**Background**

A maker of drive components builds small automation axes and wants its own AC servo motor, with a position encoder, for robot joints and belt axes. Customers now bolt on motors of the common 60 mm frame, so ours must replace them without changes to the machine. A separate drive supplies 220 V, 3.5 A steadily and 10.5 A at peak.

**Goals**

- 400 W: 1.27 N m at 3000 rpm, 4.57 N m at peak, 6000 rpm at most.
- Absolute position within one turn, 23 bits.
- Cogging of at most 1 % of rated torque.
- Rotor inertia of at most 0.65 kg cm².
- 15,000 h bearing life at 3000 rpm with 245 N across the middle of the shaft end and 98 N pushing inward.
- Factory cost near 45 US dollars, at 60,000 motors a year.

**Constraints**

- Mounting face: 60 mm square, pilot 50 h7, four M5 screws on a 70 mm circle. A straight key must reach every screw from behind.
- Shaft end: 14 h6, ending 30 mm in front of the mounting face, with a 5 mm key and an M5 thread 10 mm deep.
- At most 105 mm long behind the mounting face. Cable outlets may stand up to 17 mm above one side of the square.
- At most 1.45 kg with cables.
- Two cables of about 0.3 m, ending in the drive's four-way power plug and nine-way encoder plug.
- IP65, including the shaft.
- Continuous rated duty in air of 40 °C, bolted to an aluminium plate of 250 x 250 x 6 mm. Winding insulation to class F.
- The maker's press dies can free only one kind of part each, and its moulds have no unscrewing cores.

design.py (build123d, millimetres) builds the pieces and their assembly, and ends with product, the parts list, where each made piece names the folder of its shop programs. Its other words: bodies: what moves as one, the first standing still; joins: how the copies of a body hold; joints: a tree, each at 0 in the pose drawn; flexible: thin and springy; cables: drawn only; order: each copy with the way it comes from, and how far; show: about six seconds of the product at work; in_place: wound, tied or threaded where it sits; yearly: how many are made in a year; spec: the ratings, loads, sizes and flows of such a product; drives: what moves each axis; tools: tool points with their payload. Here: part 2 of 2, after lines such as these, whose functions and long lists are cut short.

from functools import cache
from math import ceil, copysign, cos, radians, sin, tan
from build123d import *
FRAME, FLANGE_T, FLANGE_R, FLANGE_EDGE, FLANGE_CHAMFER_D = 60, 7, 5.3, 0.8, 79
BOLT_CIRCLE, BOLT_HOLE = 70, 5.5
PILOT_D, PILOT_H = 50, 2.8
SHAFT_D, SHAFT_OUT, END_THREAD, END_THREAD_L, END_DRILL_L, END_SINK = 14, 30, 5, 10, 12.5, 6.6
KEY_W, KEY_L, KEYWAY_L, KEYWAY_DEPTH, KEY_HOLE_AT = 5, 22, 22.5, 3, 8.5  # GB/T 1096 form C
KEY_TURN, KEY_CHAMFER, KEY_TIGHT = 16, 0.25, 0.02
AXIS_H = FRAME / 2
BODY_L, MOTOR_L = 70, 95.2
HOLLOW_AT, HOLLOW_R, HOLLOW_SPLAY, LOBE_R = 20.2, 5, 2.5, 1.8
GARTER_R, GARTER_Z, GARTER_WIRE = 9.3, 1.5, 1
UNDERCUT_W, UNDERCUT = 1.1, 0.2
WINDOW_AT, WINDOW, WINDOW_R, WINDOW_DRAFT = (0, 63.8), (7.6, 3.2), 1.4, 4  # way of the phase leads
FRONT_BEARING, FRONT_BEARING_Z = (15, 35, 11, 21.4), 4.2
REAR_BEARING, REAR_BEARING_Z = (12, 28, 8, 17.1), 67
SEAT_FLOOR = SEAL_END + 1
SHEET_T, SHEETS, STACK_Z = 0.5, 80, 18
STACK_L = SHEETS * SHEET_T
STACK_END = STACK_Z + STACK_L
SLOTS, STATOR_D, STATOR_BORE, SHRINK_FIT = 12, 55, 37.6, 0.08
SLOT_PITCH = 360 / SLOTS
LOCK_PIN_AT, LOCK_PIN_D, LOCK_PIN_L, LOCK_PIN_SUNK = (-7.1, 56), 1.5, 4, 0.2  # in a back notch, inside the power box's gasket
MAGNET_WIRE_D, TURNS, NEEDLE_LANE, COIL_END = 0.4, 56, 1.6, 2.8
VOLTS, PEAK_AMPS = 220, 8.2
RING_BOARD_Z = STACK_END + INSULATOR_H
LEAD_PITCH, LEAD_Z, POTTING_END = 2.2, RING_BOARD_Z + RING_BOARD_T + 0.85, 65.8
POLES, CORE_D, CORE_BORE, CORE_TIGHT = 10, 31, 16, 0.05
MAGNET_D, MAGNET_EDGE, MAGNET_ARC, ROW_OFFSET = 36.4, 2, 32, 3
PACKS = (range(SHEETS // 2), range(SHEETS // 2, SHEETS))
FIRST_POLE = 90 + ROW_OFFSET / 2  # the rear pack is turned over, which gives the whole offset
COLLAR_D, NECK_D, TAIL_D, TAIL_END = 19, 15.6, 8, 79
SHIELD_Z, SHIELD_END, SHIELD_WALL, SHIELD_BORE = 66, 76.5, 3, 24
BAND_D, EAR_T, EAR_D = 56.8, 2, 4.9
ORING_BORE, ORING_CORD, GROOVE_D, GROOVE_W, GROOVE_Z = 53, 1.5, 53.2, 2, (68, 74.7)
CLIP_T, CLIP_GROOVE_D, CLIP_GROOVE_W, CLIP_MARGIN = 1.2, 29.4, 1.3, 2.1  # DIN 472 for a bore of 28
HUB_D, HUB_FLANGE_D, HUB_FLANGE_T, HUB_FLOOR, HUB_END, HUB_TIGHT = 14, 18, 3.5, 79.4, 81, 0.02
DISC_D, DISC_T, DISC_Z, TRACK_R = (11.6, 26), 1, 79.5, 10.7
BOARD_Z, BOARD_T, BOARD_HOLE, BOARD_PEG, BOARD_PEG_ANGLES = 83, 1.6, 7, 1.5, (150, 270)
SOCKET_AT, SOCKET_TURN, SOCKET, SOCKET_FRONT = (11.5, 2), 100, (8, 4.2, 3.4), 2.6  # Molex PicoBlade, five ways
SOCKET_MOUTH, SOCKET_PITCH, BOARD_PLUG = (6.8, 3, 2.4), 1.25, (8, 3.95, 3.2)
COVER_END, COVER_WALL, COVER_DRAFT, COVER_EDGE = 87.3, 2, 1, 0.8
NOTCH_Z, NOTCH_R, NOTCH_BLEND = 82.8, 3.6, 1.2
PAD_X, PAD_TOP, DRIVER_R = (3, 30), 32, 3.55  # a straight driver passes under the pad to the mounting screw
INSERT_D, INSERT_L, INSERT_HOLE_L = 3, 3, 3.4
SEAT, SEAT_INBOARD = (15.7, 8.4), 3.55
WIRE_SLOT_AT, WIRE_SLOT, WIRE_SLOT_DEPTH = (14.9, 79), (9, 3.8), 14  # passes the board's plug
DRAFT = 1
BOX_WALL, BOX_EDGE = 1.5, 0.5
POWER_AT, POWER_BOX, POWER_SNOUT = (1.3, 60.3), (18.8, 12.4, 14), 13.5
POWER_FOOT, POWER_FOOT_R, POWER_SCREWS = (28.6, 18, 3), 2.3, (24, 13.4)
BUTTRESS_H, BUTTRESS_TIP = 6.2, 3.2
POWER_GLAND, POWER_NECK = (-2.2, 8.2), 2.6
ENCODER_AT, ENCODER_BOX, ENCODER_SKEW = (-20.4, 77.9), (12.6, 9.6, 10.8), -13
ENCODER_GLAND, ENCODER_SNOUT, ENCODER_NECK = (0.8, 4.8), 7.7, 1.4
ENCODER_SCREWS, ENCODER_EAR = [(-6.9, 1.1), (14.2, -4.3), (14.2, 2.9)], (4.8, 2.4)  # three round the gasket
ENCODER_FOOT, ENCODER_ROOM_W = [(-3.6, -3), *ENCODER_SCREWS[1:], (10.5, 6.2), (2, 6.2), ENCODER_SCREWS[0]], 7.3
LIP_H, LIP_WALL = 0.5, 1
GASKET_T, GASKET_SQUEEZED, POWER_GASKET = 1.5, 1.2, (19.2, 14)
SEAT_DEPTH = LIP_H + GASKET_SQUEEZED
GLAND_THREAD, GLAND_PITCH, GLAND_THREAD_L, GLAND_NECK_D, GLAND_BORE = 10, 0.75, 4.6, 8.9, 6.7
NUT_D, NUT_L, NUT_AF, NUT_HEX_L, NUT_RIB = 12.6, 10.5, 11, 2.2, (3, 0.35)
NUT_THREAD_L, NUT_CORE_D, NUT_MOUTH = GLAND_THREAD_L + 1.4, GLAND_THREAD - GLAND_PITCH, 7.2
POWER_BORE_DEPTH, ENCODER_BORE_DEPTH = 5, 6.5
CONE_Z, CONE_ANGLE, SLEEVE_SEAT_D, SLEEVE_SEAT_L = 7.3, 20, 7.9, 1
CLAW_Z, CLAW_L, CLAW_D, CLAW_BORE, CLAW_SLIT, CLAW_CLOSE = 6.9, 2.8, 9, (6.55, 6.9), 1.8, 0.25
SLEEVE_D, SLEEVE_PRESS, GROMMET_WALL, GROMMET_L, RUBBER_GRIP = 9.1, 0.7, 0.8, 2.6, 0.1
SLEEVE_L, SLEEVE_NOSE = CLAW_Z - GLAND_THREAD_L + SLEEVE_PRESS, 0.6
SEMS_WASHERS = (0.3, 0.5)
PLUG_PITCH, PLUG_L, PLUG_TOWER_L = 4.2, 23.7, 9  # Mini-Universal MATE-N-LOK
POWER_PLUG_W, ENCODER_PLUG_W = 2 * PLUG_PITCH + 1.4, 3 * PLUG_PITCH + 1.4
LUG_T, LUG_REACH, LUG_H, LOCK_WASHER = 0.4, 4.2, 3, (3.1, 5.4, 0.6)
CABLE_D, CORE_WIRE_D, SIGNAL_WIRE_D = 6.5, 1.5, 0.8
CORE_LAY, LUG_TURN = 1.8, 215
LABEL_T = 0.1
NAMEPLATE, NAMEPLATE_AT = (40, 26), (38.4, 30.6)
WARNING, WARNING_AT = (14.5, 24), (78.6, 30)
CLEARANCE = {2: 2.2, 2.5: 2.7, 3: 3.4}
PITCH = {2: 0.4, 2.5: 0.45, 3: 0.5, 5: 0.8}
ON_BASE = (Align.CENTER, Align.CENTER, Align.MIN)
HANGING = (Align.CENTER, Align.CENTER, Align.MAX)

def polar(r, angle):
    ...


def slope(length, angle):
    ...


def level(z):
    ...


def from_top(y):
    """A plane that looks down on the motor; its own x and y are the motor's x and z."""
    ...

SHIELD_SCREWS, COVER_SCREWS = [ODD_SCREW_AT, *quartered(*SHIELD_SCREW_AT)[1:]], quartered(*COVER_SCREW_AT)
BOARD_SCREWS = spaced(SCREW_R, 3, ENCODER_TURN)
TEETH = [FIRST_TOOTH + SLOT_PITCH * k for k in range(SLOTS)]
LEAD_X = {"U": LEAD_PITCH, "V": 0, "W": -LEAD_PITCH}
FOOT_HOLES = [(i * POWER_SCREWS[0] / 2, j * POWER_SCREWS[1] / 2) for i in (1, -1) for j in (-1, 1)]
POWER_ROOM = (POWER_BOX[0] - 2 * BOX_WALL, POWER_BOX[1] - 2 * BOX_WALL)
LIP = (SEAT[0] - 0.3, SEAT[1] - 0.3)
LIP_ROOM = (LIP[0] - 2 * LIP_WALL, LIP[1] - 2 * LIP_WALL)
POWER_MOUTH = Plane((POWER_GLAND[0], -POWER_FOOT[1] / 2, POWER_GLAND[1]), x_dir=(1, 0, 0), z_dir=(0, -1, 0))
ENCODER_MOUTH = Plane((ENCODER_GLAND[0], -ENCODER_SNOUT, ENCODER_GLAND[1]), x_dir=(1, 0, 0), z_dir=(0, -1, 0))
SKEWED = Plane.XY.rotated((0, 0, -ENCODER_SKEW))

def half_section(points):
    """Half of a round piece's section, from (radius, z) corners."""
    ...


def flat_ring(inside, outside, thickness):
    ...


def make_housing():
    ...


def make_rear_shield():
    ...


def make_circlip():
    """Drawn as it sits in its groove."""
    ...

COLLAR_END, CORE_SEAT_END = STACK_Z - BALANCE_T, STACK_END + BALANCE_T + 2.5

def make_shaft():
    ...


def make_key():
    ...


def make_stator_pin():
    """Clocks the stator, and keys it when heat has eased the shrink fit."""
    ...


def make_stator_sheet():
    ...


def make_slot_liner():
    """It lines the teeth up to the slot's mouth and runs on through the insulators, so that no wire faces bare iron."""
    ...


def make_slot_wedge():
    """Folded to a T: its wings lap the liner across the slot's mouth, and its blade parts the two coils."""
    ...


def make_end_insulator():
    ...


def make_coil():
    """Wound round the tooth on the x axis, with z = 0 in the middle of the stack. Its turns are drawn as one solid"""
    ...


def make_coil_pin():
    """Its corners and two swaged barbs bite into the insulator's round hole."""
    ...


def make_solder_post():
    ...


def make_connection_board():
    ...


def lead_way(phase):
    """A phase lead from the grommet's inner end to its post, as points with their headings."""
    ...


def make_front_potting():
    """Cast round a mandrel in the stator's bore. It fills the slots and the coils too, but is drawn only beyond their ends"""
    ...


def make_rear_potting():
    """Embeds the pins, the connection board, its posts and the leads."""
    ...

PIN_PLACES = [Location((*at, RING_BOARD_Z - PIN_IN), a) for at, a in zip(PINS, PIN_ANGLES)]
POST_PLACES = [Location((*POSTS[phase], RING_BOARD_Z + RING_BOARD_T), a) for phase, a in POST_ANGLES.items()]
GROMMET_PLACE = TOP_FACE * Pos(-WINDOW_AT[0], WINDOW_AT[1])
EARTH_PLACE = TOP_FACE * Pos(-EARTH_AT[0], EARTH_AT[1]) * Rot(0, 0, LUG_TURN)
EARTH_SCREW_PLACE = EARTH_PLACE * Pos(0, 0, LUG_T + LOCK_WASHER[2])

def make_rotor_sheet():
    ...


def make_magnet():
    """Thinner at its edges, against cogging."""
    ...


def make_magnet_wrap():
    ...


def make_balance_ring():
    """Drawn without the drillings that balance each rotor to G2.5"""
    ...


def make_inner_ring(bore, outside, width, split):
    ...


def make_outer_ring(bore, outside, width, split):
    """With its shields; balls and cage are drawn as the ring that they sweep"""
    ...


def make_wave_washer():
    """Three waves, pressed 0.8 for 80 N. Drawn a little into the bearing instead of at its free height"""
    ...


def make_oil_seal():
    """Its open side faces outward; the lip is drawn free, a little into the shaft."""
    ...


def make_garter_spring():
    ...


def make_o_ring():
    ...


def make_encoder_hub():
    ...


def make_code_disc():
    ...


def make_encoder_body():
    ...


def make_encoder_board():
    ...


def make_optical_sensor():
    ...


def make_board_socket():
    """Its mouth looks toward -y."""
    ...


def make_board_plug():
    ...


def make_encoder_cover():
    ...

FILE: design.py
def gland_contour(neck):
    """A gland's threaded spigot from its end to the box, as (radius, distance from the box)."""
    end, crest, root = neck + GLAND_THREAD_L, GLAND_THREAD / 2, GLAND_NECK_D / 2
    return [(root, end), (crest, end - (crest - root)), (crest, neck), (root, neck), (root, -0.5)]


def gland_spigot(mouth, neck):
    # The thread is chased on the moulding instead of being formed in the mould
    with BuildPart() as spigot:
        revolve(half_section([(0, neck + GLAND_THREAD_L), *gland_contour(neck), (0, -0.5)]), Axis.Z)
    return mouth.location * spigot.part


def gland_bore(mouth, neck, depth):
    """The cable's way, with a conical seat for the sleeve's nose."""
    end, bore = neck + GLAND_THREAD_L, GLAND_BORE / 2
    lean = slope(end + depth, 0.6) / 2
    with BuildPart() as way:
        revolve(half_section([(0, end), (SLEEVE_SEAT_D / 2, end), (bore + lean, end - SLEEVE_SEAT_L), (bore - lean, -depth), (0, -depth)]), Axis.Z)
    return mouth.location * way.part


@cache
def power_box_room():
    """The room for the leads, the gasket's rebate and the cores under the buttresses"""
    with BuildPart() as room:
        with BuildSketch():
            RectangleRounded(*POWER_ROOM, 1)
        extrude(amount=POWER_BOX[2] - BOX_WALL, taper=DRAFT)
        fillet(room.faces().sort_by(Axis.Z)[-1].edges(), BOX_EDGE)
        with BuildSketch():
            RectangleRounded(POWER_GASKET[0] + 0.3, POWER_GASKET[1] + 0.3, 2)
        extrude(amount=GASKET_SQUEEZED, taper=DRAFT)
        with BuildSketch():
            with GridLocations(POWER_SCREWS[0] - 0.4, 0, 2, 1):
                Circle(1.1)
        extrude(amount=BUTTRESS_H - BOX_WALL, taper=DRAFT)
        with Locations(FOOT_HOLES):
            Cylinder(CLEARANCE[2] / 2 + 0.05, POWER_FOOT[2], align=ON_BASE)
    return room.part


@cache
def power_box_skin():
    width, length, height = POWER_BOX
    tip = POWER_FOOT[0] / 2
    with BuildPart() as box:
        with BuildSketch():
            Rectangle(width, length)
            Rectangle(POWER_SNOUT, POWER_FOOT[1] / 2, align=(Align.CENTER, Align.MAX))
        extrude(amount=height, taper=DRAFT)
        fillet([edge for edge in box.edges() if edge.center().Z > 1], BOX_EDGE)
        with BuildSketch():
            RectangleRounded(*POWER_FOOT[:2], POWER_FOOT_R)
        extrude(amount=POWER_FOOT[2], taper=DRAFT)
        # A buttress on each side runs out between the screws
        with BuildSketch():
            Polygon((width / 2 - 1, 0.9 - length / 2), (tip, -BUTTRESS_TIP / 2), (tip, BUTTRESS_TIP / 2), (width / 2 - 1, length / 2 - 0.9), align=None)
            mirror(about=Plane.YZ)
        extrude(amount=BUTTRESS_H, taper=DRAFT)
        add(gland_spigot(POWER_MOUTH, POWER_NECK))
    return box.part


def make_power_box():
    with BuildPart() as box:
        add(power_box_skin())
        add(power_box_room(), mode=Mode.SUBTRACT)
        add(gland_bore(POWER_MOUTH, POWER_NECK, POWER_BORE_DEPTH), mode=Mode.SUBTRACT)
    return box.part


@cache
def encoder_box_room():
    with BuildPart() as room:
        with BuildSketch(SKEWED.offset(-LIP_H)):
            with Locations((SEAT_INBOARD - LIP_ROOM[0] / 2, 0)):
                RectangleRounded(ENCODER_ROOM_W, LIP_ROOM[1], 0.8, align=(Align.MIN, Align.CENTER))
        extrude(amount=ENCODER_BOX[2] - BOX_WALL + LIP_H, taper=DRAFT)
        fillet(room.faces().sort_by(Axis.Z)[-1].edges(), BOX_EDGE)
        with BuildSketch(SKEWED.offset(-LIP_H)):
            with Locations((SEAT_INBOARD, 0)):
                RectangleRounded(*LIP_ROOM, 0.8)
        extrude(amount=LIP_H, taper=DRAFT)
        with Locations(SKEWED), Locations(ENCODER_SCREWS):
            Cylinder(CLEARANCE[2] / 2 + 0.05, ENCODER_EAR[1], align=ON_BASE)
    return room.part


@cache
def encoder_box_skin():
    """Built with its gland along -y."""
    width, length, height = ENCODER_BOX
    gland_x, gland_z = ENCODER_GLAND
    with BuildPart() as box:
        with BuildSketch():
            with Locations(SKEWED.location):
                RectangleRounded(width, length, 1.4)
            with Locations((gland_x - 1, -1)):
                RectangleRounded(GLAND_THREAD / 2 + 1, ENCODER_SNOUT - 1, 1, align=(Align.MIN, Align.MAX))
        extrude(amount=height, taper=DRAFT)
        fillet(box.faces().sort_by(Axis.Z)[-1].edges(), BOX_EDGE)
        # A flute in each side; the outer one takes a screw's head
        with BuildSketch(SKEWED.offset(height)):
            with Locations((width / 2 + 0.5, -1.2)):
                Circle(1.2)
            with Locations(ENCODER_SCREWS[0]):
                Circle(ENCODER_EAR[0] / 2)
        extrude(amount=-height, taper=DRAFT, mode=Mode.SUBTRACT)
        # Round shoulder behind the gland
        with BuildSketch(ENCODER_MOUTH.offset(-0.3)):
            Circle(GLAND_THREAD / 2 - 0.3)
            Trapezoid(GLAND_THREAD - 0.6 + 2 * slope(gland_z, DRAFT), gland_z, 90 - DRAFT, align=(Align.CENTER, Align.MAX))
        extrude(amount=-5)
        with BuildSketch(SKEWED):
            Polygon(ENCODER_FOOT, align=None)
            offset(amount=ENCODER_EAR[0] / 2)
        extrude(amount=ENCODER_EAR[1], taper=DRAFT)
        with BuildSketch(SKEWED):
            with Locations((SEAT_INBOARD, 0)):
                RectangleRounded(*LIP, 1.4)
        extrude(amount=-LIP_H, taper=5)
        add(gland_spigot(ENCODER_MOUTH, ENCODER_NECK))
    return box.part


def make_encoder_box():
    with BuildPart() as box:
        add(encoder_box_skin())
        add(encoder_box_room(), mode=Mode.SUBTRACT)
        add(gland_bore(ENCODER_MOUTH, ENCODER_NECK, ENCODER_BORE_DEPTH), mode=Mode.SUBTRACT)
    return box.part


def gasket(outside, inside, corner):
    """Drawn at its free thickness, with a ridge that seals."""
    with BuildPart() as frame:
        with BuildSketch():
            RectangleRounded(*outside, corner)
            RectangleRounded(*inside, 0.8, mode=Mode.SUBTRACT)
        extrude(amount=GASKET_T)
        chamfer(frame.faces().sort_by(Axis.Z)[-1].edges(), 0.3)
    return frame.part


def make_power_gasket():
    return gasket(POWER_GASKET, (POWER_ROOM[0] + 0.4, POWER_ROOM[1] + 2), 1.9)


def make_encoder_gasket():
    return gasket(LIP, LIP_ROOM, 1.4)


def make_lead_grommet():
    """Holds the three phase leads apart in the housing's window, and keeps the potting in."""
    width, length = WINDOW
    with BuildPart() as grommet:
        with BuildSketch():
            RectangleRounded(width + 0.2, length + 0.2, WINDOW_R)
        extrude(amount=-GROMMET_L, taper=WINDOW_DRAFT)
        with BuildSketch():
            RectangleRounded(width + GROMMET_WALL, length + GROMMET_WALL, WINDOW_R)
        extrude(amount=GROMMET_WALL)
        with BuildSketch():
            with GridLocations(LEAD_PITCH, 0, 3, 1):
                Circle((CORE_WIRE_D - RUBBER_GRIP) / 2)
        extrude(amount=GROMMET_L, both=True, mode=Mode.SUBTRACT)
    return grommet.part


CONE_R = NUT_CORE_D / 2 - 0.04


def gland_nut_moulding():
    ribbed = NUT_L - NUT_HEX_L
    with BuildPart() as nut:
        with BuildSketch():
            Circle(NUT_D / 2)
            with PolarLocations(NUT_D / 2 + NUT_RIB[1], 6, 30):
                RectangleRounded(2, NUT_RIB[0], 0.7, align=(Align.MAX, Align.CENTER))
        extrude(amount=ribbed, taper=DRAFT)
        with BuildSketch(level(ribbed)):
            RegularPolygon(NUT_AF / 2, 6, major_radius=False)
            Circle(NUT_D / 2 - slope(ribbed, DRAFT), mode=Mode.INTERSECT)
        extrude(amount=NUT_HEX_L, taper=DRAFT)
        core, mouth = NUT_CORE_D / 2, NUT_MOUTH / 2
        cone_end = CONE_Z + (CONE_R - mouth) / tan(radians(CONE_ANGLE))
        revolve(half_section([(0, 0), (GLAND_THREAD / 2 + 0.1, 0), (core + 0.04, 0.45), (CONE_R, CONE_Z), (mouth, cone_end), (mouth, NUT_L), (0, NUT_L)]), Axis.Z, mode=Mode.SUBTRACT)
    return nut.part


def make_gland_nut():
    with BuildPart() as nut:
        add(gland_nut_moulding())
        # Tapped instead of being formed on an unscrewing core
        Cylinder(GLAND_THREAD / 2, NUT_THREAD_L, align=ON_BASE, mode=Mode.SUBTRACT)
    return nut.part


def make_gland_sleeve():
    """Drawn at its free length; the claw presses it into its seat and onto the cable."""
    bore, rim = (CABLE_D - RUBBER_GRIP) / 2, SLEEVE_D / 2
    with BuildPart() as sleeve:
        revolve(half_section([(bore, -SLEEVE_NOSE), (bore + 0.4, -SLEEVE_NOSE), (SLEEVE_SEAT_D / 2 - 0.1, 0), (rim, 0), (rim, SLEEVE_L), (bore, SLEEVE_L)]), Axis.Z)
    return sleeve.part


def make_gland_claw():
    """A split cone, drawn open: the nut's cone closes it into the cable's jacket, and a pull draws it tighter."""
    grip, bore, rim = CLAW_BORE[0] / 2, CLAW_BORE[1] / 2, CLAW_D / 2
    tip = CONE_R + CLAW_CLOSE - slope(CLAW_Z + CLAW_L - CONE_Z, CONE_ANGLE)
    cone = (rim - tip) / tan(radians(CONE_ANGLE))
    with BuildPart() as claw:
        revolve(half_section([(bore, 0), (rim, 0), (rim, CLAW_L - cone), (tip, CLAW_L), (grip, CLAW_L), (grip, CLAW_L - 0.5), (bore - 0.05, CLAW_L - 1.1)]), Axis.Z)
        Box(CLAW_D, CLAW_SLIT, CLAW_L, align=(Align.MIN, Align.CENTER, Align.MIN), mode=Mode.SUBTRACT)
    return claw.part


def make_earth_lug():
    """A ring tongue with its barrel bent upright."""
    with BuildPart() as lug:
        with BuildSketch():
            Circle(2.75)
            Rectangle(LUG_REACH, 2.2, align=(Align.MIN, Align.CENTER))
            Circle(1.6, mode=Mode.SUBTRACT)
        extrude(amount=LUG_T)
        with Locations((LUG_REACH, 0)):
            Cylinder(1.2, LUG_H, align=ON_BASE)
        with Locations((LUG_REACH, 0, LUG_T)):
            Cylinder(CORE_WIRE_D / 2, LUG_H, align=ON_BASE, mode=Mode.SUBTRACT)
    return lug.part


def make_plug(rows, width, clamp):
    """A square plug with contact towers and a latch; the cable enters at z = 0"""
    towers = clamp + PLUG_L - PLUG_TOWER_L
    with BuildPart() as plug:
        with BuildSketch():
            RectangleRounded(CABLE_D + 2.5, CABLE_D + 2.5, 2)
        with BuildSketch(level(clamp)):
            RectangleRounded(width, width, 0.8)
        loft()
        with BuildSketch(level(clamp)):
            RectangleRounded(width, width, 0.8)
        extrude(amount=towers - clamp)
        with BuildSketch(level(towers)):
            with GridLocations(PLUG_PITCH, PLUG_PITCH, rows, rows):
                RectangleRounded(3.5, 3.5, 0.9)
                Circle(1.1, mode=Mode.SUBTRACT)
        extrude(amount=PLUG_TOWER_L)
        with BuildSketch(Plane.YZ):
            with Locations((width / 2, towers - 10)):
                Polygon((0, 7), (1.4, 7), (1.8, 3), (2.8, 3), (2.4, 16), (1.6, 16), (0.6, 14), (1.4, 14), (1.4, 9), (0, 9), align=None)
        extrude(amount=1.7, both=True)
        Cylinder(CABLE_D / 2, clamp, align=ON_BASE, mode=Mode.SUBTRACT)
    return plug.part


def label(length, height):
    with BuildPart() as foil:
        with BuildSketch():
            RectangleRounded(length, height, 1)
        extrude(amount=LABEL_T)
    return foil.part


def make_nameplate():
    return label(*NAMEPLATE)


def make_warning_label():
    return label(*WARNING)


def make_screw(d, length, head_d, head_h, crown, key=None):
    """With a hexagon socket of that key, or else a cross recess."""
    with BuildPart() as screw:
        Cylinder(head_d / 2, head_h, align=ON_BASE)
        fillet(screw.edges().sort_by(Axis.Z)[-1], crown)
        Cylinder(d / 2, length, align=HANGING)
        chamfer(screw.edges().sort_by(Axis.Z)[0], 0.12 * d)
        if key:
            with BuildSketch(level(head_h)):
                RegularPolygon(key / 2, 6, major_radius=False)
            extrude(amount=-0.6 * head_h, mode=Mode.SUBTRACT)
        else:
            with BuildSketch(Plane.XZ, Plane.YZ):
                Polygon((-0.15 * d, 0.35 * head_h), (0.15 * d, 0.35 * head_h), (0.55 * d, head_h), (-0.55 * d, head_h), align=None)
            extrude(amount=0.13 * d, both=True, mode=Mode.SUBTRACT)
    return screw.part


def make_insert():
    with BuildPart() as insert:
        Cylinder(INSERT_D / 2, INSERT_L, align=HANGING)
        Cylinder(2 / 2, INSERT_L, align=HANGING, mode=Mode.SUBTRACT)
    return insert.part


def make_earth_screw():
    return make_screw(3, 4, 5.6, 2.4, 1.2)


def make_box_screw():
    """M2 x 6 with captive plain and spring washers; z = 0 lies under the plain one."""
    plain, spring = SEMS_WASHERS
    with BuildPart() as screw:
        add(Pos(0, 0, plain + spring) * make_screw(2, 6, 3.5, 1.3, 0.6))
        Cylinder(4.3 / 2, plain, align=ON_BASE)
        with BuildSketch(level(plain)):
            Circle(3.8 / 2)
            with Locations((0, -1.6)):
                Rectangle(0.25, 1, mode=Mode.SUBTRACT)
        extrude(amount=spring)
    return screw.part


MOTOR = Plane((0, 0, AXIS_H), x_dir=(-1, 0, 0), z_dir=(0, 1, 0)).location
POWER_SEAT = Pos(*POWER_AT, FRAME)
ENCODER_SEAT = Pos(*ENCODER_AT, AXIS_H + PAD_TOP)
GLANDS = [POWER_SEAT * POWER_MOUTH.offset(POWER_NECK).location, ENCODER_SEAT * Rot(0, 0, ENCODER_SKEW) * ENCODER_MOUTH.offset(ENCODER_NECK).location]
POWER_PLUG_PLACE = Plane((-16, 129, POWER_PLUG_W / 2), x_dir=(1, 0, 0), z_dir=(0, -1, 0)).location
ENCODER_PLUG_PLACE = Plane((-3, 134, ENCODER_PLUG_W / 2), x_dir=(1, 0, 0), z_dir=(0, -1, 0)).location


def on_axis(z=0, turn=0, at=(0, 0)):
    return MOTOR * Location((*at, z), (0, 0, turn))


SOCKET_PLACE = on_axis(BOARD_Z + BOARD_T, SOCKET_TURN, SOCKET_AT)
KEY_PLACE = on_axis(0, KEY_TURN) * Plane((0, SHAFT_D / 2 - KEYWAY_DEPTH, KEYWAY_L - KEY_L - SHAFT_OUT), x_dir=(0, 0, 1), z_dir=(0, 1, 0)).location
NAMEPLATE_PLACE = Pos(FRAME / 2, *NAMEPLATE_AT) * Plane.YZ.location
WARNING_PLACE = Pos(FRAME / 2 - slope(WARNING_AT[0] - BODY_L, COVER_DRAFT), *WARNING_AT) * Rot(0, 0, COVER_DRAFT) * Plane.YZ.location

if __name__ == "__main__":
    stator_sheet, rotor_sheet, magnet, coil = make_stator_sheet(), make_rotor_sheet(), make_magnet(), make_coil()
    insulator, liner, wedge, pin, post = make_end_insulator(), make_slot_liner(), make_slot_wedge(), make_coil_pin(), make_solder_post()
    o_ring, nut, sleeve, claw = make_o_ring(), make_gland_nut(), make_gland_sleeve(), make_gland_claw()
    balance_ring, shield_screw = make_balance_ring(), make_screw(2.5, 8, 4.7, 1.4, 1.15, 1.5)
    cover_screw, board_screw = make_screw(3, 20, 5.7, 1.65, 1.35, 2), make_screw(2, 12, 4, 1.6, 0.8)
    box_screw, insert = make_box_screw(), make_insert()
    assembly = Compound(children=[
        on_axis() * make_housing(),  # Housing-1
        *[on_axis(STACK_Z + k * SHEET_T) * stator_sheet for k in range(SHEETS)],  # Stator sheet
        MOTOR * from_top(FRAME / 2).location * Pos(*LOCK_PIN_AT, LOCK_PIN_SUNK) * make_stator_pin(),  # Stator pin-1
        *[on_axis(STACK_Z, k * SLOT_PITCH) * liner for k in range(SLOTS)],  # Slot liner
        on_axis(STACK_Z) * Rot(180, 0, 0) * insulator,  # End insulator-1
        on_axis(STACK_END) * insulator,  # End insulator-2
        *[on_axis(STACK_Z + STACK_L / 2, a) * coil for a in TEETH],  # Coil
        *[on_axis(STACK_Z, k * SLOT_PITCH) * wedge for k in range(SLOTS)],  # Slot wedge
        *[MOTOR * place * pin for place in PIN_PLACES],  # Coil pin
        on_axis(RING_BOARD_Z) * make_connection_board(),  # Connection board-1
        *[MOTOR * place * post for place in POST_PLACES],  # Solder post
        on_axis() * make_front_potting(),  # Front potting-1
        on_axis() * make_rear_potting(),  # Rear potting-1
        on_axis(0, KEY_TURN) * make_shaft(),  # Shaft-1
        KEY_PLACE * make_key(),  # Key-1
        *[on_axis(z) * balance_ring for z in (COLLAR_END, STACK_END)],  # Balance ring
        *[on_axis(STACK_Z + (k + row) * SHEET_T, KEY_TURN) * Rot(0, 180 * row, 0) * rotor_sheet for row, pack in enumerate(PACKS) for k in pack],  # Rotor sheet
        *[on_axis(STACK_Z + row * STACK_L / 2, KEY_TURN + FIRST_POLE - row * ROW_OFFSET + k * 360 / POLES) * magnet for row in (0, 1) for k in range(POLES)],  # Magnet
        on_axis(STACK_Z) * make_magnet_wrap(),  # Magnet wrap-1
        on_axis(FRONT_BEARING_Z) * make_inner_ring(*FRONT_BEARING),  # Front bearing inner ring-1
        on_axis(FRONT_BEARING_Z) * make_outer_ring(*FRONT_BEARING),  # Front bearing outer ring-1
        on_axis(REAR_BEARING_Z) * make_inner_ring(*REAR_BEARING),  # Rear bearing inner ring-1
        on_axis(REAR_BEARING_Z) * make_outer_ring(*REAR_BEARING),  # Rear bearing outer ring-1
        on_axis(SEAT_FLOOR) * make_wave_washer(),  # Wave washer-1
        on_axis(-PILOT_H) * make_oil_seal(),  # Oil seal-1
        on_axis(GARTER_Z - PILOT_H) * make_garter_spring(),  # Garter spring-1
        on_axis() * make_rear_shield(),  # Rear shield-1
        *[on_axis(z) * o_ring for z in GROOVE_Z],  # O-ring
        on_axis(REAR_BEARING_Z - CLIP_T) * make_circlip(),  # Circlip-1
        *[on_axis(BODY_L + EAR_T, at=p) * shield_screw for p in SHIELD_SCREWS],  # Shield screw
        on_axis(SHIELD_END) * make_encoder_body(),  # Encoder body-1
        on_axis() * make_encoder_hub(),  # Encoder hub-1
        on_axis(DISC_Z) * make_code_disc(),  # Code disc-1
        on_axis(HUB_END) * make_screw(3, 8, 5.7, 1.65, 1.35, 2),  # Hub screw-1
        on_axis(BOARD_Z) * make_encoder_board(),  # Encoder board-1
        on_axis(BOARD_Z, at=(-TRACK_R, 0)) * make_optical_sensor(),  # Optical sensor-1
        SOCKET_PLACE * make_board_socket(),  # Board socket-1
        SOCKET_PLACE * make_board_plug(),  # Board plug-1
        *[on_axis(BOARD_Z + BOARD_T, at=p) * board_screw for p in BOARD_SCREWS],  # Board screw
        on_axis() * make_encoder_cover(),  # Encoder cover-1
        *[on_axis(NOTCH_Z, at=p) * cover_screw for p in COVER_SCREWS],  # Cover screw
        MOTOR * EARTH_PLACE * make_earth_lug(),  # Earth lug-1
        MOTOR * EARTH_PLACE * Pos(0, 0, LUG_T) * flat_ring(*LOCK_WASHER),  # Earth washer-1
        MOTOR * EARTH_SCREW_PLACE * make_earth_screw(),  # Earth screw-1
        MOTOR * GROMMET_PLACE * make_lead_grommet(),  # Lead grommet-1
        POWER_SEAT * make_power_gasket(),  # Power gasket-1
        POWER_SEAT * make_power_box(),  # Power box-1
        *[POWER_SEAT * Pos(*p, POWER_FOOT[2]) * box_screw for p in FOOT_HOLES],  # Power box screw
        *[ENCODER_SEAT * Pos(*p) * insert for p in ENCODER_SCREWS],  # Cover insert
        ENCODER_SEAT * Pos(SEAT_INBOARD, 0, -SEAT_DEPTH) * make_encoder_gasket(),  # Encoder gasket-1
        ENCODER_SEAT * Rot(0, 0, ENCODER_SKEW) * make_encoder_box(),  # Encoder box-1
        *[ENCODER_SEAT * Pos(*p, ENCODER_EAR[1]) * box_screw for p in ENCODER_SCREWS],  # Encoder box screw
        *[gland * Pos(0, 0, GLAND_THREAD_L - SLEEVE_PRESS / 2) * sleeve for gland in GLANDS],  # Gland sleeve
        *[gland * Pos(0, 0, CLAW_Z) * claw for gland in GLANDS],  # Gland claw
        *[gland * nut for gland in GLANDS],  # Gland nut
        POWER_PLUG_PLACE * make_plug(2, POWER_PLUG_W, 3),  # Power plug-1
        ENCODER_PLUG_PLACE * make_plug(3, ENCODER_PLUG_W, 9),  # Encoder plug-1
        NAMEPLATE_PLACE * make_nameplate(),  # Nameplate-1
        WARNING_PLACE * make_warning_label(),  # Warning label-1
    ])


def copies(name, count):
    return [f"{name}-{k + 1}" for k in range(count)]


def put(names, way, travel):
    return {"put": [names] if isinstance(names, str) else names, "from": list(way), "travel": travel}


def station(place, point, heading):
    """A point of a cable with its heading, given in a piece's own frame."""
    start = (place * Pos(*point)).position
    return ["frame", list(start), list(((place * Pos(*point) * Pos(*heading)).position - start).normalized())]


def lying(before, points, after):
    """A cable's free run between two stations."""
    line = [Vector(*p) for p in (before[1], *points, after[1])]
    return [before, *[["frame", list(b), list(((c - b).normalized() + (b - a).normalized()).normalized())] for a, b, c in zip(line, line[1:], line[2:])], after]


def beside(run, aside, over=0):
    """The stations of a wire that lies so far beside and over that run."""
    sides = [Vector(heading).cross(Vector(REAR)).normalized() for _, _, heading in run]
    return [[body, list(Vector(at) + side * aside + side.cross(Vector(heading)) * over), heading] for (body, at, heading), side in zip(run, sides)]


def gland_thread(mouth, neck):
    return [{"male": True, "d": GLAND_THREAD, "pitch": GLAND_PITCH, "from": list(mouth.offset(neck).origin), "to": list(mouth.offset(neck + GLAND_THREAD_L).origin)}]


REAR, FRONT, TOP, RIGHT, OUT, IN = (0, 1, 0), (0, -1, 0), (0, 0, 1), (1, 0, 0), (0, 0, 1), (0, 0, -1)
GLAND_WAYS = [station(gland, (0, 0, 0), OUT)[2] for gland in GLANDS]
FLOOR = CABLE_D / 2 + 0.05
POWER_RUN = [(-4.5, 28.5, 69), (-11.5, 22.5, 68), (-20, 18.5, 64.5), (-29, 17, 57.3), (-38, 18, 48), (-47, 20, 37.5), (-55.5, 25, 25.5), (-62, 34, 13.5), (-66, 46, 5), (-63.5, 69, FLOOR),
             (-60, 92, FLOOR), (-58, 112, FLOOR), (-56.5, 129, FLOOR), (-50, 142.5, FLOOR), (-36, 148, FLOOR), (-22, 142, 4)]
ENCODER_RUN = [(-27, 48, 65.5), (-34, 37, 61), (-43, 30, 54.7), (-54, 26, 46.5), (-64.5, 26, 37), (-75, 30, 24.5), (-85, 38, 11.5), (-89, 48, 4.5), (-84, 61, FLOOR), (-80, 74.5, FLOOR), (-74.5, 91, FLOOR),
               (-69, 112, FLOOR), (-65, 130, FLOOR), (-56, 149, FLOOR), (-37, 158, FLOOR), (-15, 153, 4.5)]
JACKET_END = -4.8
PHASE_CORES = {"U": ("blue", (-CORE_LAY, 0)), "V": ("black", (0, -CORE_LAY)), "W": ("red", (CORE_LAY, 0))}  # colour, place in the cable
EARTH_LOOP = [(-0.5, 58, 71), (1.3, 62, 71.3), (5, 63.6, 71), (7.8, 61, 70.3), (6.6, 57.8, 69), (3.4, 57.5, 66.4)]
SIGNAL_DROP = [(WIRE_SLOT_AT[0] + 2.9, y, WIRE_SLOT_AT[1] - 0.5) for y in (PAD_TOP - 1, HOLLOW_AT + 1)]
SIGNAL_LOOP = [(*polar(r, a), z) for r, a, z in ((23.2, 44, 81), (21.3, 45, 85), (18.5, 53, 88.4), (14, 76, 90.3), (9, 125, 90.7), (6, 220, 90.7), (11, 295, 90.7), (17.5, 330, 89.8), (19.8, 354, 87.4))]

SIGNAL_RUN = lying(station(MOTOR, SIGNAL_DROP[0], (0, -1, 0)), [(MOTOR * Pos(*p)).position for p in SIGNAL_DROP[1:] + SIGNAL_LOOP],
                   station(SOCKET_PLACE, (0, SOCKET_MOUTH[1] - BOARD_PLUG[1] - SOCKET_FRONT, SOCKET[2] / 2), (0, 1, 0)))
STATOR_SHEETS, ROTOR_SHEETS = copies("Stator sheet", SHEETS), copies("Rotor sheet", SHEETS)
COILS, MAGNETS, COIL_PINS, LINERS = copies("Coil", SLOTS), copies("Magnet", 2 * POLES), copies("Coil pin", 2 * SLOTS), copies("Slot liner", SLOTS)
BALANCE_RINGS, WEDGES, INSERTS, POTTING = copies("Balance ring", 2), copies("Slot wedge", SLOTS), copies("Cover insert", 3), ["Front potting-1", "Rear potting-1"]
STACKING = [put(sheet, REAR, TAIL_END - STACK_Z + 2 - k * SHEET_T) for k, sheet in enumerate(ROTOR_SHEETS)]
BLACK = "#1e1e20 plastic"
OIL_SEAL = "rotary shaft oil seal TC 15x29x5, FKM, with garter spring"
RESIN = {"bought": "epoxy potting resin, heat conducting, class F, V0, 20 kV/mm", "material": "epoxy resin", "finish": BLACK}
BOX_SCREW = {"bought": "pan head screw M2x6 with captive spring and plain washers, JIS B 1188", "material": "steel", "finish": "nickel", "grams": 0.3,
             "threads": [{"male": True, "d": 2, "pitch": PITCH[2], "from": [0, 0, 0], "to": [0, 0, sum(SEMS_WASHERS) - 6]}]}

product = {
    "name": "400 W AC servo motor, 60 mm flange",
    "yearly": 60000,
    "pieces": {
        "Housing": {"folder": "housing", "material": "aluminium A380", "finish": "aluminium"},
        "Rear shield": {"folder": "rear_shield", "material": "aluminium A380", "finish": "aluminium"},
        "Shaft": {"folder": "shaft", "material": "alloy steel 42CrMo4", "finish": "steel"},
        "Key": {"folder": "key", "material": "steel C45", "finish": "steel"},
        # Both sheets have an insulating coat, class C-4
        "Stator sheet": {"folder": "stator_sheet", "material": "electrical steel M400-50A", "finish": "steel"},
        "Rotor sheet": {"folder": "rotor_sheet", "material": "electrical steel M400-50A", "finish": "steel"},
        "Balance ring": {"folder": "balance_ring", "material": "brass C260", "finish": "brass"},
        "End insulator": {"folder": "end_insulator", "material": "PBT-GF30 V0", "finish": "#e6dfc8 plastic"},
        "Connection board": {"folder": "connection_board", "material": "FR4", "finish": "green plastic"},
        "Encoder hub": {"folder": "encoder_hub", "material": "aluminium 6061-T6", "finish": "aluminium"},
        "Encoder body": {"folder": "encoder_body", "material": "PBT-GF30", "finish": BLACK},
        "Encoder board": {"folder": "encoder_board", "material": "FR4", "finish": "green plastic"},
        "Encoder cover": {"folder": "encoder_cover", "material": "PA6-GF30 V0", "finish": BLACK},
        "Power box": {"folder": "power_box", "material": "PA6-GF30 V0", "finish": BLACK, "threads": gland_thread(POWER_MOUTH, POWER_NECK)},
        "Encoder box": {"folder": "encoder_box", "material": "PA6-GF30 V0", "finish": BLACK, "threads": gland_thread(ENCODER_MOUTH, ENCODER_NECK)},
        "Gland nut": {"folder": "gland_nut", "material": "PA6 V0", "finish": BLACK, "threads": [{"male": False, "d": GLAND_THREAD, "pitch": GLAND_PITCH, "from": [0, 0, 0], "to": [0, 0, NUT_THREAD_L]}]},
        "Gland claw": {"folder": "gland_claw", "material": "PA6 V0", "finish": BLACK, "flexible": True},
        "Gland sleeve": {"folder": "gland_sleeve", "material": "rubber NBR", "finish": "black rubber"},
        # Rubber that lies on the hot housing, shield or shaft is fluororubber
        "Lead grommet": {"folder": "lead_grommet", "material": "rubber FKM", "finish": "black rubber"},
        "Power gasket": {"folder": "power_gasket", "material": "rubber FKM", "finish": "black rubber"},
        "Encoder gasket": {"folder": "encoder_gasket", "material": "rubber NBR", "finish": "black rubber"},
        "Nameplate": {"folder": "nameplate", "material": "PET", "finish": "white plastic"},
        "Warning label": {"folder": "warning_label", "material": "PET", "finish": "white plastic"},
        # Only the wire and the tape are bought: coils and wrap are wound in place
        "Coil": {"bought": f"enamelled copper winding wire {MAGNET_WIRE_D} mm, grade 2, class F, {TURNS} turns", "material": "copper", "finish": "copper", "grams": 6.7},
        "Slot liner": {"bought": "formed slot liner, aramid paper 0.2 mm, class F", "material": "aramid paper", "finish": "#e9dcb4 plastic", "grams": 0.15},
        "Slot wedge": {"bought": "folded T slot wedge with phase separator, aramid paper 0.2 mm, class F", "material": "aramid paper", "finish": "#e9dcb4 plastic", "grams": 0.1},
        "Front potting": {**RESIN, "grams": 18},
        "Rear potting": {**RESIN, "grams": 8},
        "Coil pin": {"bought": "square bobbin terminal pin 0.5 x 5.5, barbed, tinned", "material": "phosphor bronze", "finish": "tin", "grams": 0.01},
        "Solder post": {"bought": "turret solder terminal 1 mm, tinned brass, 10 A", "material": "brass", "finish": "tin", "grams": 0.03},
        "Stator pin": {"bought": "slotted roll pin ISO 8752 1.5x4", "material": "spring steel", "finish": "blackened steel", "grams": 0.04},
        "Magnet": {"bought": "arc magnet NdFeB N48SH, 20 x 9.6 x 2.7, nickel plated", "material": "NdFeB", "finish": "nickel", "grams": 3.5},
        "Magnet wrap": {"bought": "glass-fibre banding tape with epoxy, 0.2 mm", "material": "glass fibre", "finish": "#d8cf9a plastic", "grams": 1.7},
        "Front bearing inner ring": {"bought": "BEARING 6202"},
        "Front bearing outer ring": {"bought": "BEARING 6202"},
        "Rear bearing inner ring": {"bought": "BEARING 6001"},
        "Rear bearing outer ring": {"bought": "BEARING 6001"},
        "Circlip": {"bought": "internal circlip DIN 472 28x1.2", "material": "spring steel", "finish": "blackened steel", "grams": 1.8, "flexible": True},
        "Wave washer": {"bought": "bearing preload wave washer 28.5 x 34.5 x 0.5, free height 1.8", "material": "spring steel", "finish": "blackened steel", "grams": 1.2, "flexible": True},
        "Oil seal": {"bought": OIL_SEAL, "material": "rubber FKM", "finish": "black rubber", "grams": 4},
        "Garter spring": {"bought": OIL_SEAL, "material": "spring steel", "finish": "steel", "grams": 0.2},
        "O-ring": {"bought": f"ORING {ORING_BORE}x{ORING_CORD}", "material": "rubber FKM"},
        "Code disc": {"bought": "reflective glass code disc 26 x 11.6 x 1, absolute track", "material": "glass", "finish": "chrome", "grams": 1.1},
        # The sensor may stand 0.3 off its track; the body's pilot and pegs place it within 0.15, and the error map takes that up
        "Optical sensor": {"bought": "reflective optical encoder sensor with LED, 23 bit, 5 V 50 mA, to 125 C, QFN-32", "finish": "black plastic", "grams": 0.1},
        # The encoder counts within one turn, so no battery pair is wired. Plugs and socket are drawn without their contacts
        "Board socket": {"bought": "socket Molex PicoBlade 53261-0571, 5 ways, 125 V 1 A, to 105 C", "finish": "#efe8d4 plastic", "grams": 0.1},
        "Board plug": {"bought": "keyed plug Molex PicoBlade 51021-0500, 5 ways, 125 V 1 A, to 105 C", "finish": "white plastic", "grams": 0.1},
        "Power plug": {"bought": "keyed plug TE 172167-1, 4 ways (U, W, V, earth), 600 V 9 A, with strain relief", "finish": "white plastic", "grams": 3},
        "Encoder plug": {"bought": "keyed plug TE 172169-1, 9 ways, with cable clamp", "finish": "white plastic", "grams": 6},
        "Earth lug": {"bought": "ring terminal M3 for 20 AWG, bent 90 degrees, tinned copper", "material": "copper", "finish": "tin", "grams": 0.14},
        "Earth washer": {"bought": "light spring lock washer GB/T 859 M3, zinc plated", "material": "spring steel", "finish": "zinc steel", "grams": 0.1},
        "Earth screw": {"bought": "ISO7045 M3x4"},
        # Shield, hub, board and cover screws are set with threadlocker, which no join names
        "Shield screw": {"bought": "ISO7380 M2.5x8"},
        "Hub screw": {"bought": "ISO7380 M3x8"},
        "Board screw": {"bought": "ISO7045 M2x12"},
        "Cover screw": {"bought": "ISO7380 M3x20"},
        "Cover insert": {"bought": "INSERT M2x3"},
        "Encoder box screw": BOX_SCREW,
        "Power box screw": BOX_SCREW,
    },
    "bodies": {
        "frame": ["Housing-1"],
        "rotor": ["Shaft-1", "Key-1", *BALANCE_RINGS, *ROTOR_SHEETS, *MAGNETS, "Magnet wrap-1", "Front bearing inner ring-1", "Rear bearing inner ring-1", "Encoder hub-1", "Code disc-1", "Hub screw-1"],
    },
    "joins": [
        *[[sheet, "Housing-1", "press"] for sheet in STATOR_SHEETS[ceil(UNDERCUT_W / SHEET_T):]],
        ["Stator pin-1", "Housing-1", "press"],
        *[[a, b, "glue"] for a, b in zip(STATOR_SHEETS, STATOR_SHEETS[1:])],
        # The potting bonds liners, wedges, insulators and coils to all that they touch; one neighbour of each is named
        *[[liner, STATOR_SHEETS[SHEETS // 2], "glue"] for liner in LINERS],
        ["End insulator-1", STATOR_SHEETS[0], "glue"], ["End insulator-2", STATOR_SHEETS[-1], "glue"],
        *[[piece, liner, "glue"] for pieces in (COILS, WEDGES) for piece, liner in zip(pieces, LINERS)],
        *[[resin, "Housing-1", "glue"] for resin in POTTING],
        *[[pin, "End insulator-2", "press"] for pin in COIL_PINS],
        *[[pin, COILS[k // 2], "solder"] for k, pin in enumerate(COIL_PINS)],
        *[[pin, "Connection board-1", "solder"] for pin in COIL_PINS + copies("Solder post", 3)],
        *[[ring, "Shaft-1", "press"] for ring in ROTOR_SHEETS + BALANCE_RINGS + ["Front bearing inner ring-1", "Rear bearing inner ring-1", "Encoder hub-1"]],
        # The key is tapped into a transition fit, N9 on h9, and the driven hub keeps it there
        ["Key-1", "Shaft-1", "press"],
        # Each magnet is bedded in epoxy between the nibs of forty sheets, which take its torque; only the bond of its end is named
        *[[magnet, BALANCE_RINGS[k // POLES], "glue"] for k, magnet in enumerate(MAGNETS)],
        *[["Magnet wrap-1", magnet, "glue"] for magnet in MAGNETS],
        ["Oil seal-1", "Housing-1", "press"], ["Lead grommet-1", "Housing-1", "press"],
        *[[insert, "Encoder cover-1", "press"] for insert in INSERTS],
        # Retaining compound keeps the located ring from creeping in the warm shield
        ["Rear bearing outer ring-1", "Rear shield-1", "glue"], ["Circlip-1", "Rear shield-1", "snap"], ["Code disc-1", "Encoder hub-1", "glue"],
        ["Optical sensor-1", "Encoder board-1", "solder"], ["Board socket-1", "Encoder board-1", "solder"],
        # The plug has a friction lock and comes out by hand
        ["Board plug-1", "Board socket-1", "press"],
        ["Nameplate-1", "Housing-1", "glue"], ["Warning label-1", "Encoder cover-1", "glue"],
    ],
    "joints": [{"name": "shaft", "type": "hinge", "on": "frame", "moves": "rotor", "at": [0, 0, AXIS_H], "axis": list(FRONT)}],
    # 3000 rpm rated; from 5000 to 6000 rpm the drive weakens the field
    "drives": [{"joint": "shaft", "by": ["Coil-1", "Magnet-1"], "rated": 1.27, "peak": 4.57, "speed": 36000, "brake": False}],
    "tools": [{"on": "Shaft-1", "at": [0, -SHAFT_OUT, AXIS_H], "payload_kg": 0}],
    # Rails, from the separate servo drive. It holds the mains fuse, the overload cut-out and the stop circuit (safe torque off, dynamic braking):
    #   motor, 3 x 220 V, 2.1 A, 8.2 A peak: power plug, 4 x 20 AWG pigtail (cores in ETFE, 600 V, 150 C), solder posts, connection board, 12 coils in star
    #   earth: power plug, yellow-green core, lug and its own screw on the housing
    #   encoder, 5 V, 0.15 A: encoder plug, shielded 2 x 2 x 28 AWG pigtail, board plug, encoder board; RS-485 returns on the second pair
    #   logic, 3.3 V, 0.06 A: from the encoder board's regulator to processor, memory and line driver
    "cables": [
        {"d": CABLE_D, "finish": "black rubber", "through": [station(GLANDS[0], (0, 0, JACKET_END), OUT), *lying(station(GLANDS[0], (0, 0, NUT_L), (-0.1, 0, 1)), POWER_RUN, station(POWER_PLUG_PLACE, (0, 0, 2), OUT))]},
        {"d": CABLE_D, "finish": "black rubber", "through": [station(GLANDS[1], (0, 0, JACKET_END + 2), OUT), *lying(station(GLANDS[1], (0, 0, NUT_L), OUT), ENCODER_RUN, station(ENCODER_PLUG_PLACE, (0, 0, 2), OUT))]},
        # The pigtail's phase cores run in one length to the connection board
        *[{"d": CORE_WIRE_D, "finish": f"{colour} plastic", "through": [
            station(GLANDS[0], (*lay, JACKET_END), IN), station(MOTOR, (LEAD_X[phase], FRAME / 2 + 1.5, WINDOW_AT[1]), (0, -1, 0)),
            *[station(MOTOR, *point) for point in lead_way(phase)]]} for phase, (colour, lay) in PHASE_CORES.items()],
        # The earth core lies in a loop, so that it is the last to be drawn taut
        {"d": CORE_WIRE_D, "finish": "yellow-green plastic", "through": lying(station(GLANDS[0], (0, CORE_LAY, JACKET_END), IN), EARTH_LOOP, station(MOTOR * EARTH_PLACE, (LUG_REACH, 0, LUG_H / 2), IN))},
        # Four cores and the sleeved shield lie slack in the cover's crown, so that the cover lifts off far enough to unplug them
        # Ways 1 to 5 of the board plug: shield grey, +5 V white, 0 V black, data plus blue, data minus violet
        *[{"d": SIGNAL_WIRE_D, "finish": f"{colour} plastic", "through": [
            station(GLANDS[1], (SIGNAL_WIRE_D * way, 0, JACKET_END + 2), IN), *beside(SIGNAL_RUN[:-1], 0.45 * way, 0.7 * (way % 2)), *beside(SIGNAL_RUN[-1:], SOCKET_PITCH * way)]}
          for way, colour in enumerate(("grey", "white", "black", "blue", "violet"), -2)],
    ],
    "order": [
        {"put": ["Housing-1"]},
        {"group": "stator", "steps": [
            {"put": STATOR_SHEETS[:1]}, *[put(sheet, REAR, 3) for sheet in STATOR_SHEETS[1:]],
            put(LINERS, REAR, 44), put("End insulator-1", FRONT, 5), put("End insulator-2", REAR, 5), put(COIL_PINS, REAR, 5),
            {"put": COILS, "in_place": "wound"}, put(WEDGES, REAR, 48),
            {"group": "star board", "steps": [{"put": ["Connection board-1"]}, put(copies("Solder post", 3), REAR, 5)]},
            put("@star board", REAR, 5)]},
        put("@stator", REAR, 60), put("Stator pin-1", TOP, 7), put("Lead grommet-1", TOP, 5),
        # The power pigtail's cores are pushed in through the grommet and soldered to the posts from the open rear
        put("Earth lug-1", TOP, 5), put("Earth washer-1", TOP, 6), put("Earth screw-1", TOP, 10),
        {"put": POTTING, "in_place": "poured"},
        put("Wave washer-1", REAR, 70),
        # The rotor's sheets are bonded into two packs, and each pack is pressed on whole; here they go on singly
        {"group": "rotor", "steps": [
            {"put": ["Shaft-1"]}, put("Balance ring-1", REAR, 65), *STACKING[:SHEETS // 2], put(MAGNETS[:POLES], REAR, 63),
            *STACKING[SHEETS // 2:], put(MAGNETS[POLES:], REAR, 43), put("Balance ring-2", REAR, 25),
            {"put": ["Magnet wrap-1"], "in_place": "wound"},
            put(["Front bearing inner ring-1", "Front bearing outer ring-1"], FRONT, 48),
            {"group": "shield", "steps": [
                {"put": ["Rear shield-1"]}, put(["Rear bearing inner ring-1", "Rear bearing outer ring-1"], FRONT, 14), put("Circlip-1", FRONT, 6),
                put("O-ring-1", FRONT, 7), put("O-ring-2", REAR, 5)]},
            # The press bears on the rear bearing's inner ring, through the shield's bore
            put("@shield", REAR, 18),
            # The hub is pressed on in the same nest, with the shaft's tip on the anvil, so that no force passes through the balls
            put("Encoder hub-1", REAR, 10), put("Hub screw-1", REAR, 12)]},
        put("@rotor", REAR, 102), put(copies("Shield screw", 4), REAR, 14),
        put(["Oil seal-1", "Garter spring-1"], FRONT, 34),
        # Gaskets, boxes, sleeves, claws and nuts are threaded over their pigtails before the plugs are crimped on; only their last moves are given
        put("Power gasket-1", TOP, 8), put("Power box-1", TOP, 10), put(copies("Power box screw", 4), TOP, 18),
        put("Encoder body-1", REAR, 10),
        # The disc floats on wet glue: it is pushed true to 3 um by its track under a camera while the shaft turns, and then cured by UV light
        put("Code disc-1", REAR, 6),
        {"group": "read head", "steps": [{"put": ["Encoder board-1"]}, put("Optical sensor-1", FRONT, 3), put("Board socket-1", REAR, 3)]},
        put("@read head", REAR, 5), put(copies("Board screw", 3), REAR, 14),
        # The motor is then run against a reference encoder: the board stores the error map and the angle from the disc's zero to the poles
        # The finished pigtail's plug is passed through the loose cover's slot
        put("Board plug-1", station(SOCKET_PLACE, (0, 0, 0), (0, -1, 0))[2], 4),
        {"group": "cover", "steps": [{"put": ["Encoder cover-1"]}, put(INSERTS, TOP, 5)]},
        put("@cover", REAR, 22), put(copies("Cover screw", 4), REAR, 26),
        put("Encoder gasket-1", TOP, 4), put("Encoder box-1", TOP, 4), put(copies("Encoder box screw", 3), TOP, 18),
        *[put(f"{piece}-{k + 1}", way, 12) for k, way in enumerate(GLAND_WAYS) for piece in ("Gland sleeve", "Gland claw", "Gland nut")],
        put(["Power plug-1", "Encoder plug-1"], TOP, 20),
        put("Key-1", station(KEY_PLACE, (0, 0, 0), OUT)[2], 5), put(["Nameplate-1", "Warning label-1"], RIGHT, 3),
    ],
    "show": [{"move": {"shaft": 90}, "seconds": 0.7}, {"move": {"shaft": 180}, "seconds": 0.7}, {"move": {"shaft": -180}, "seconds": 1.4}, {"move": {"shaft": 1080}, "seconds": 3.2, "steady": True}],
    "spec": {
        "grams": 1300, "volts": VOLTS, "watts": 400, "ip": 65,
        "mates": [["Housing-1", f"PCD {BOLT_CIRCLE}"], ["Shaft-1", f"M{END_THREAD}"]],
        "loads": [{"joint": "shaft", "newton_metres": 4.57}, {"on": "Shaft-1", "newtons": 245, "way": [0, 0, -1], "at": [0, -SHAFT_OUT / 2, AXIS_H]}, {"on": "Shaft-1", "newtons": 98, "way": list(REAR), "at": [0, -SHAFT_OUT, AXIS_H]}],
    },
}
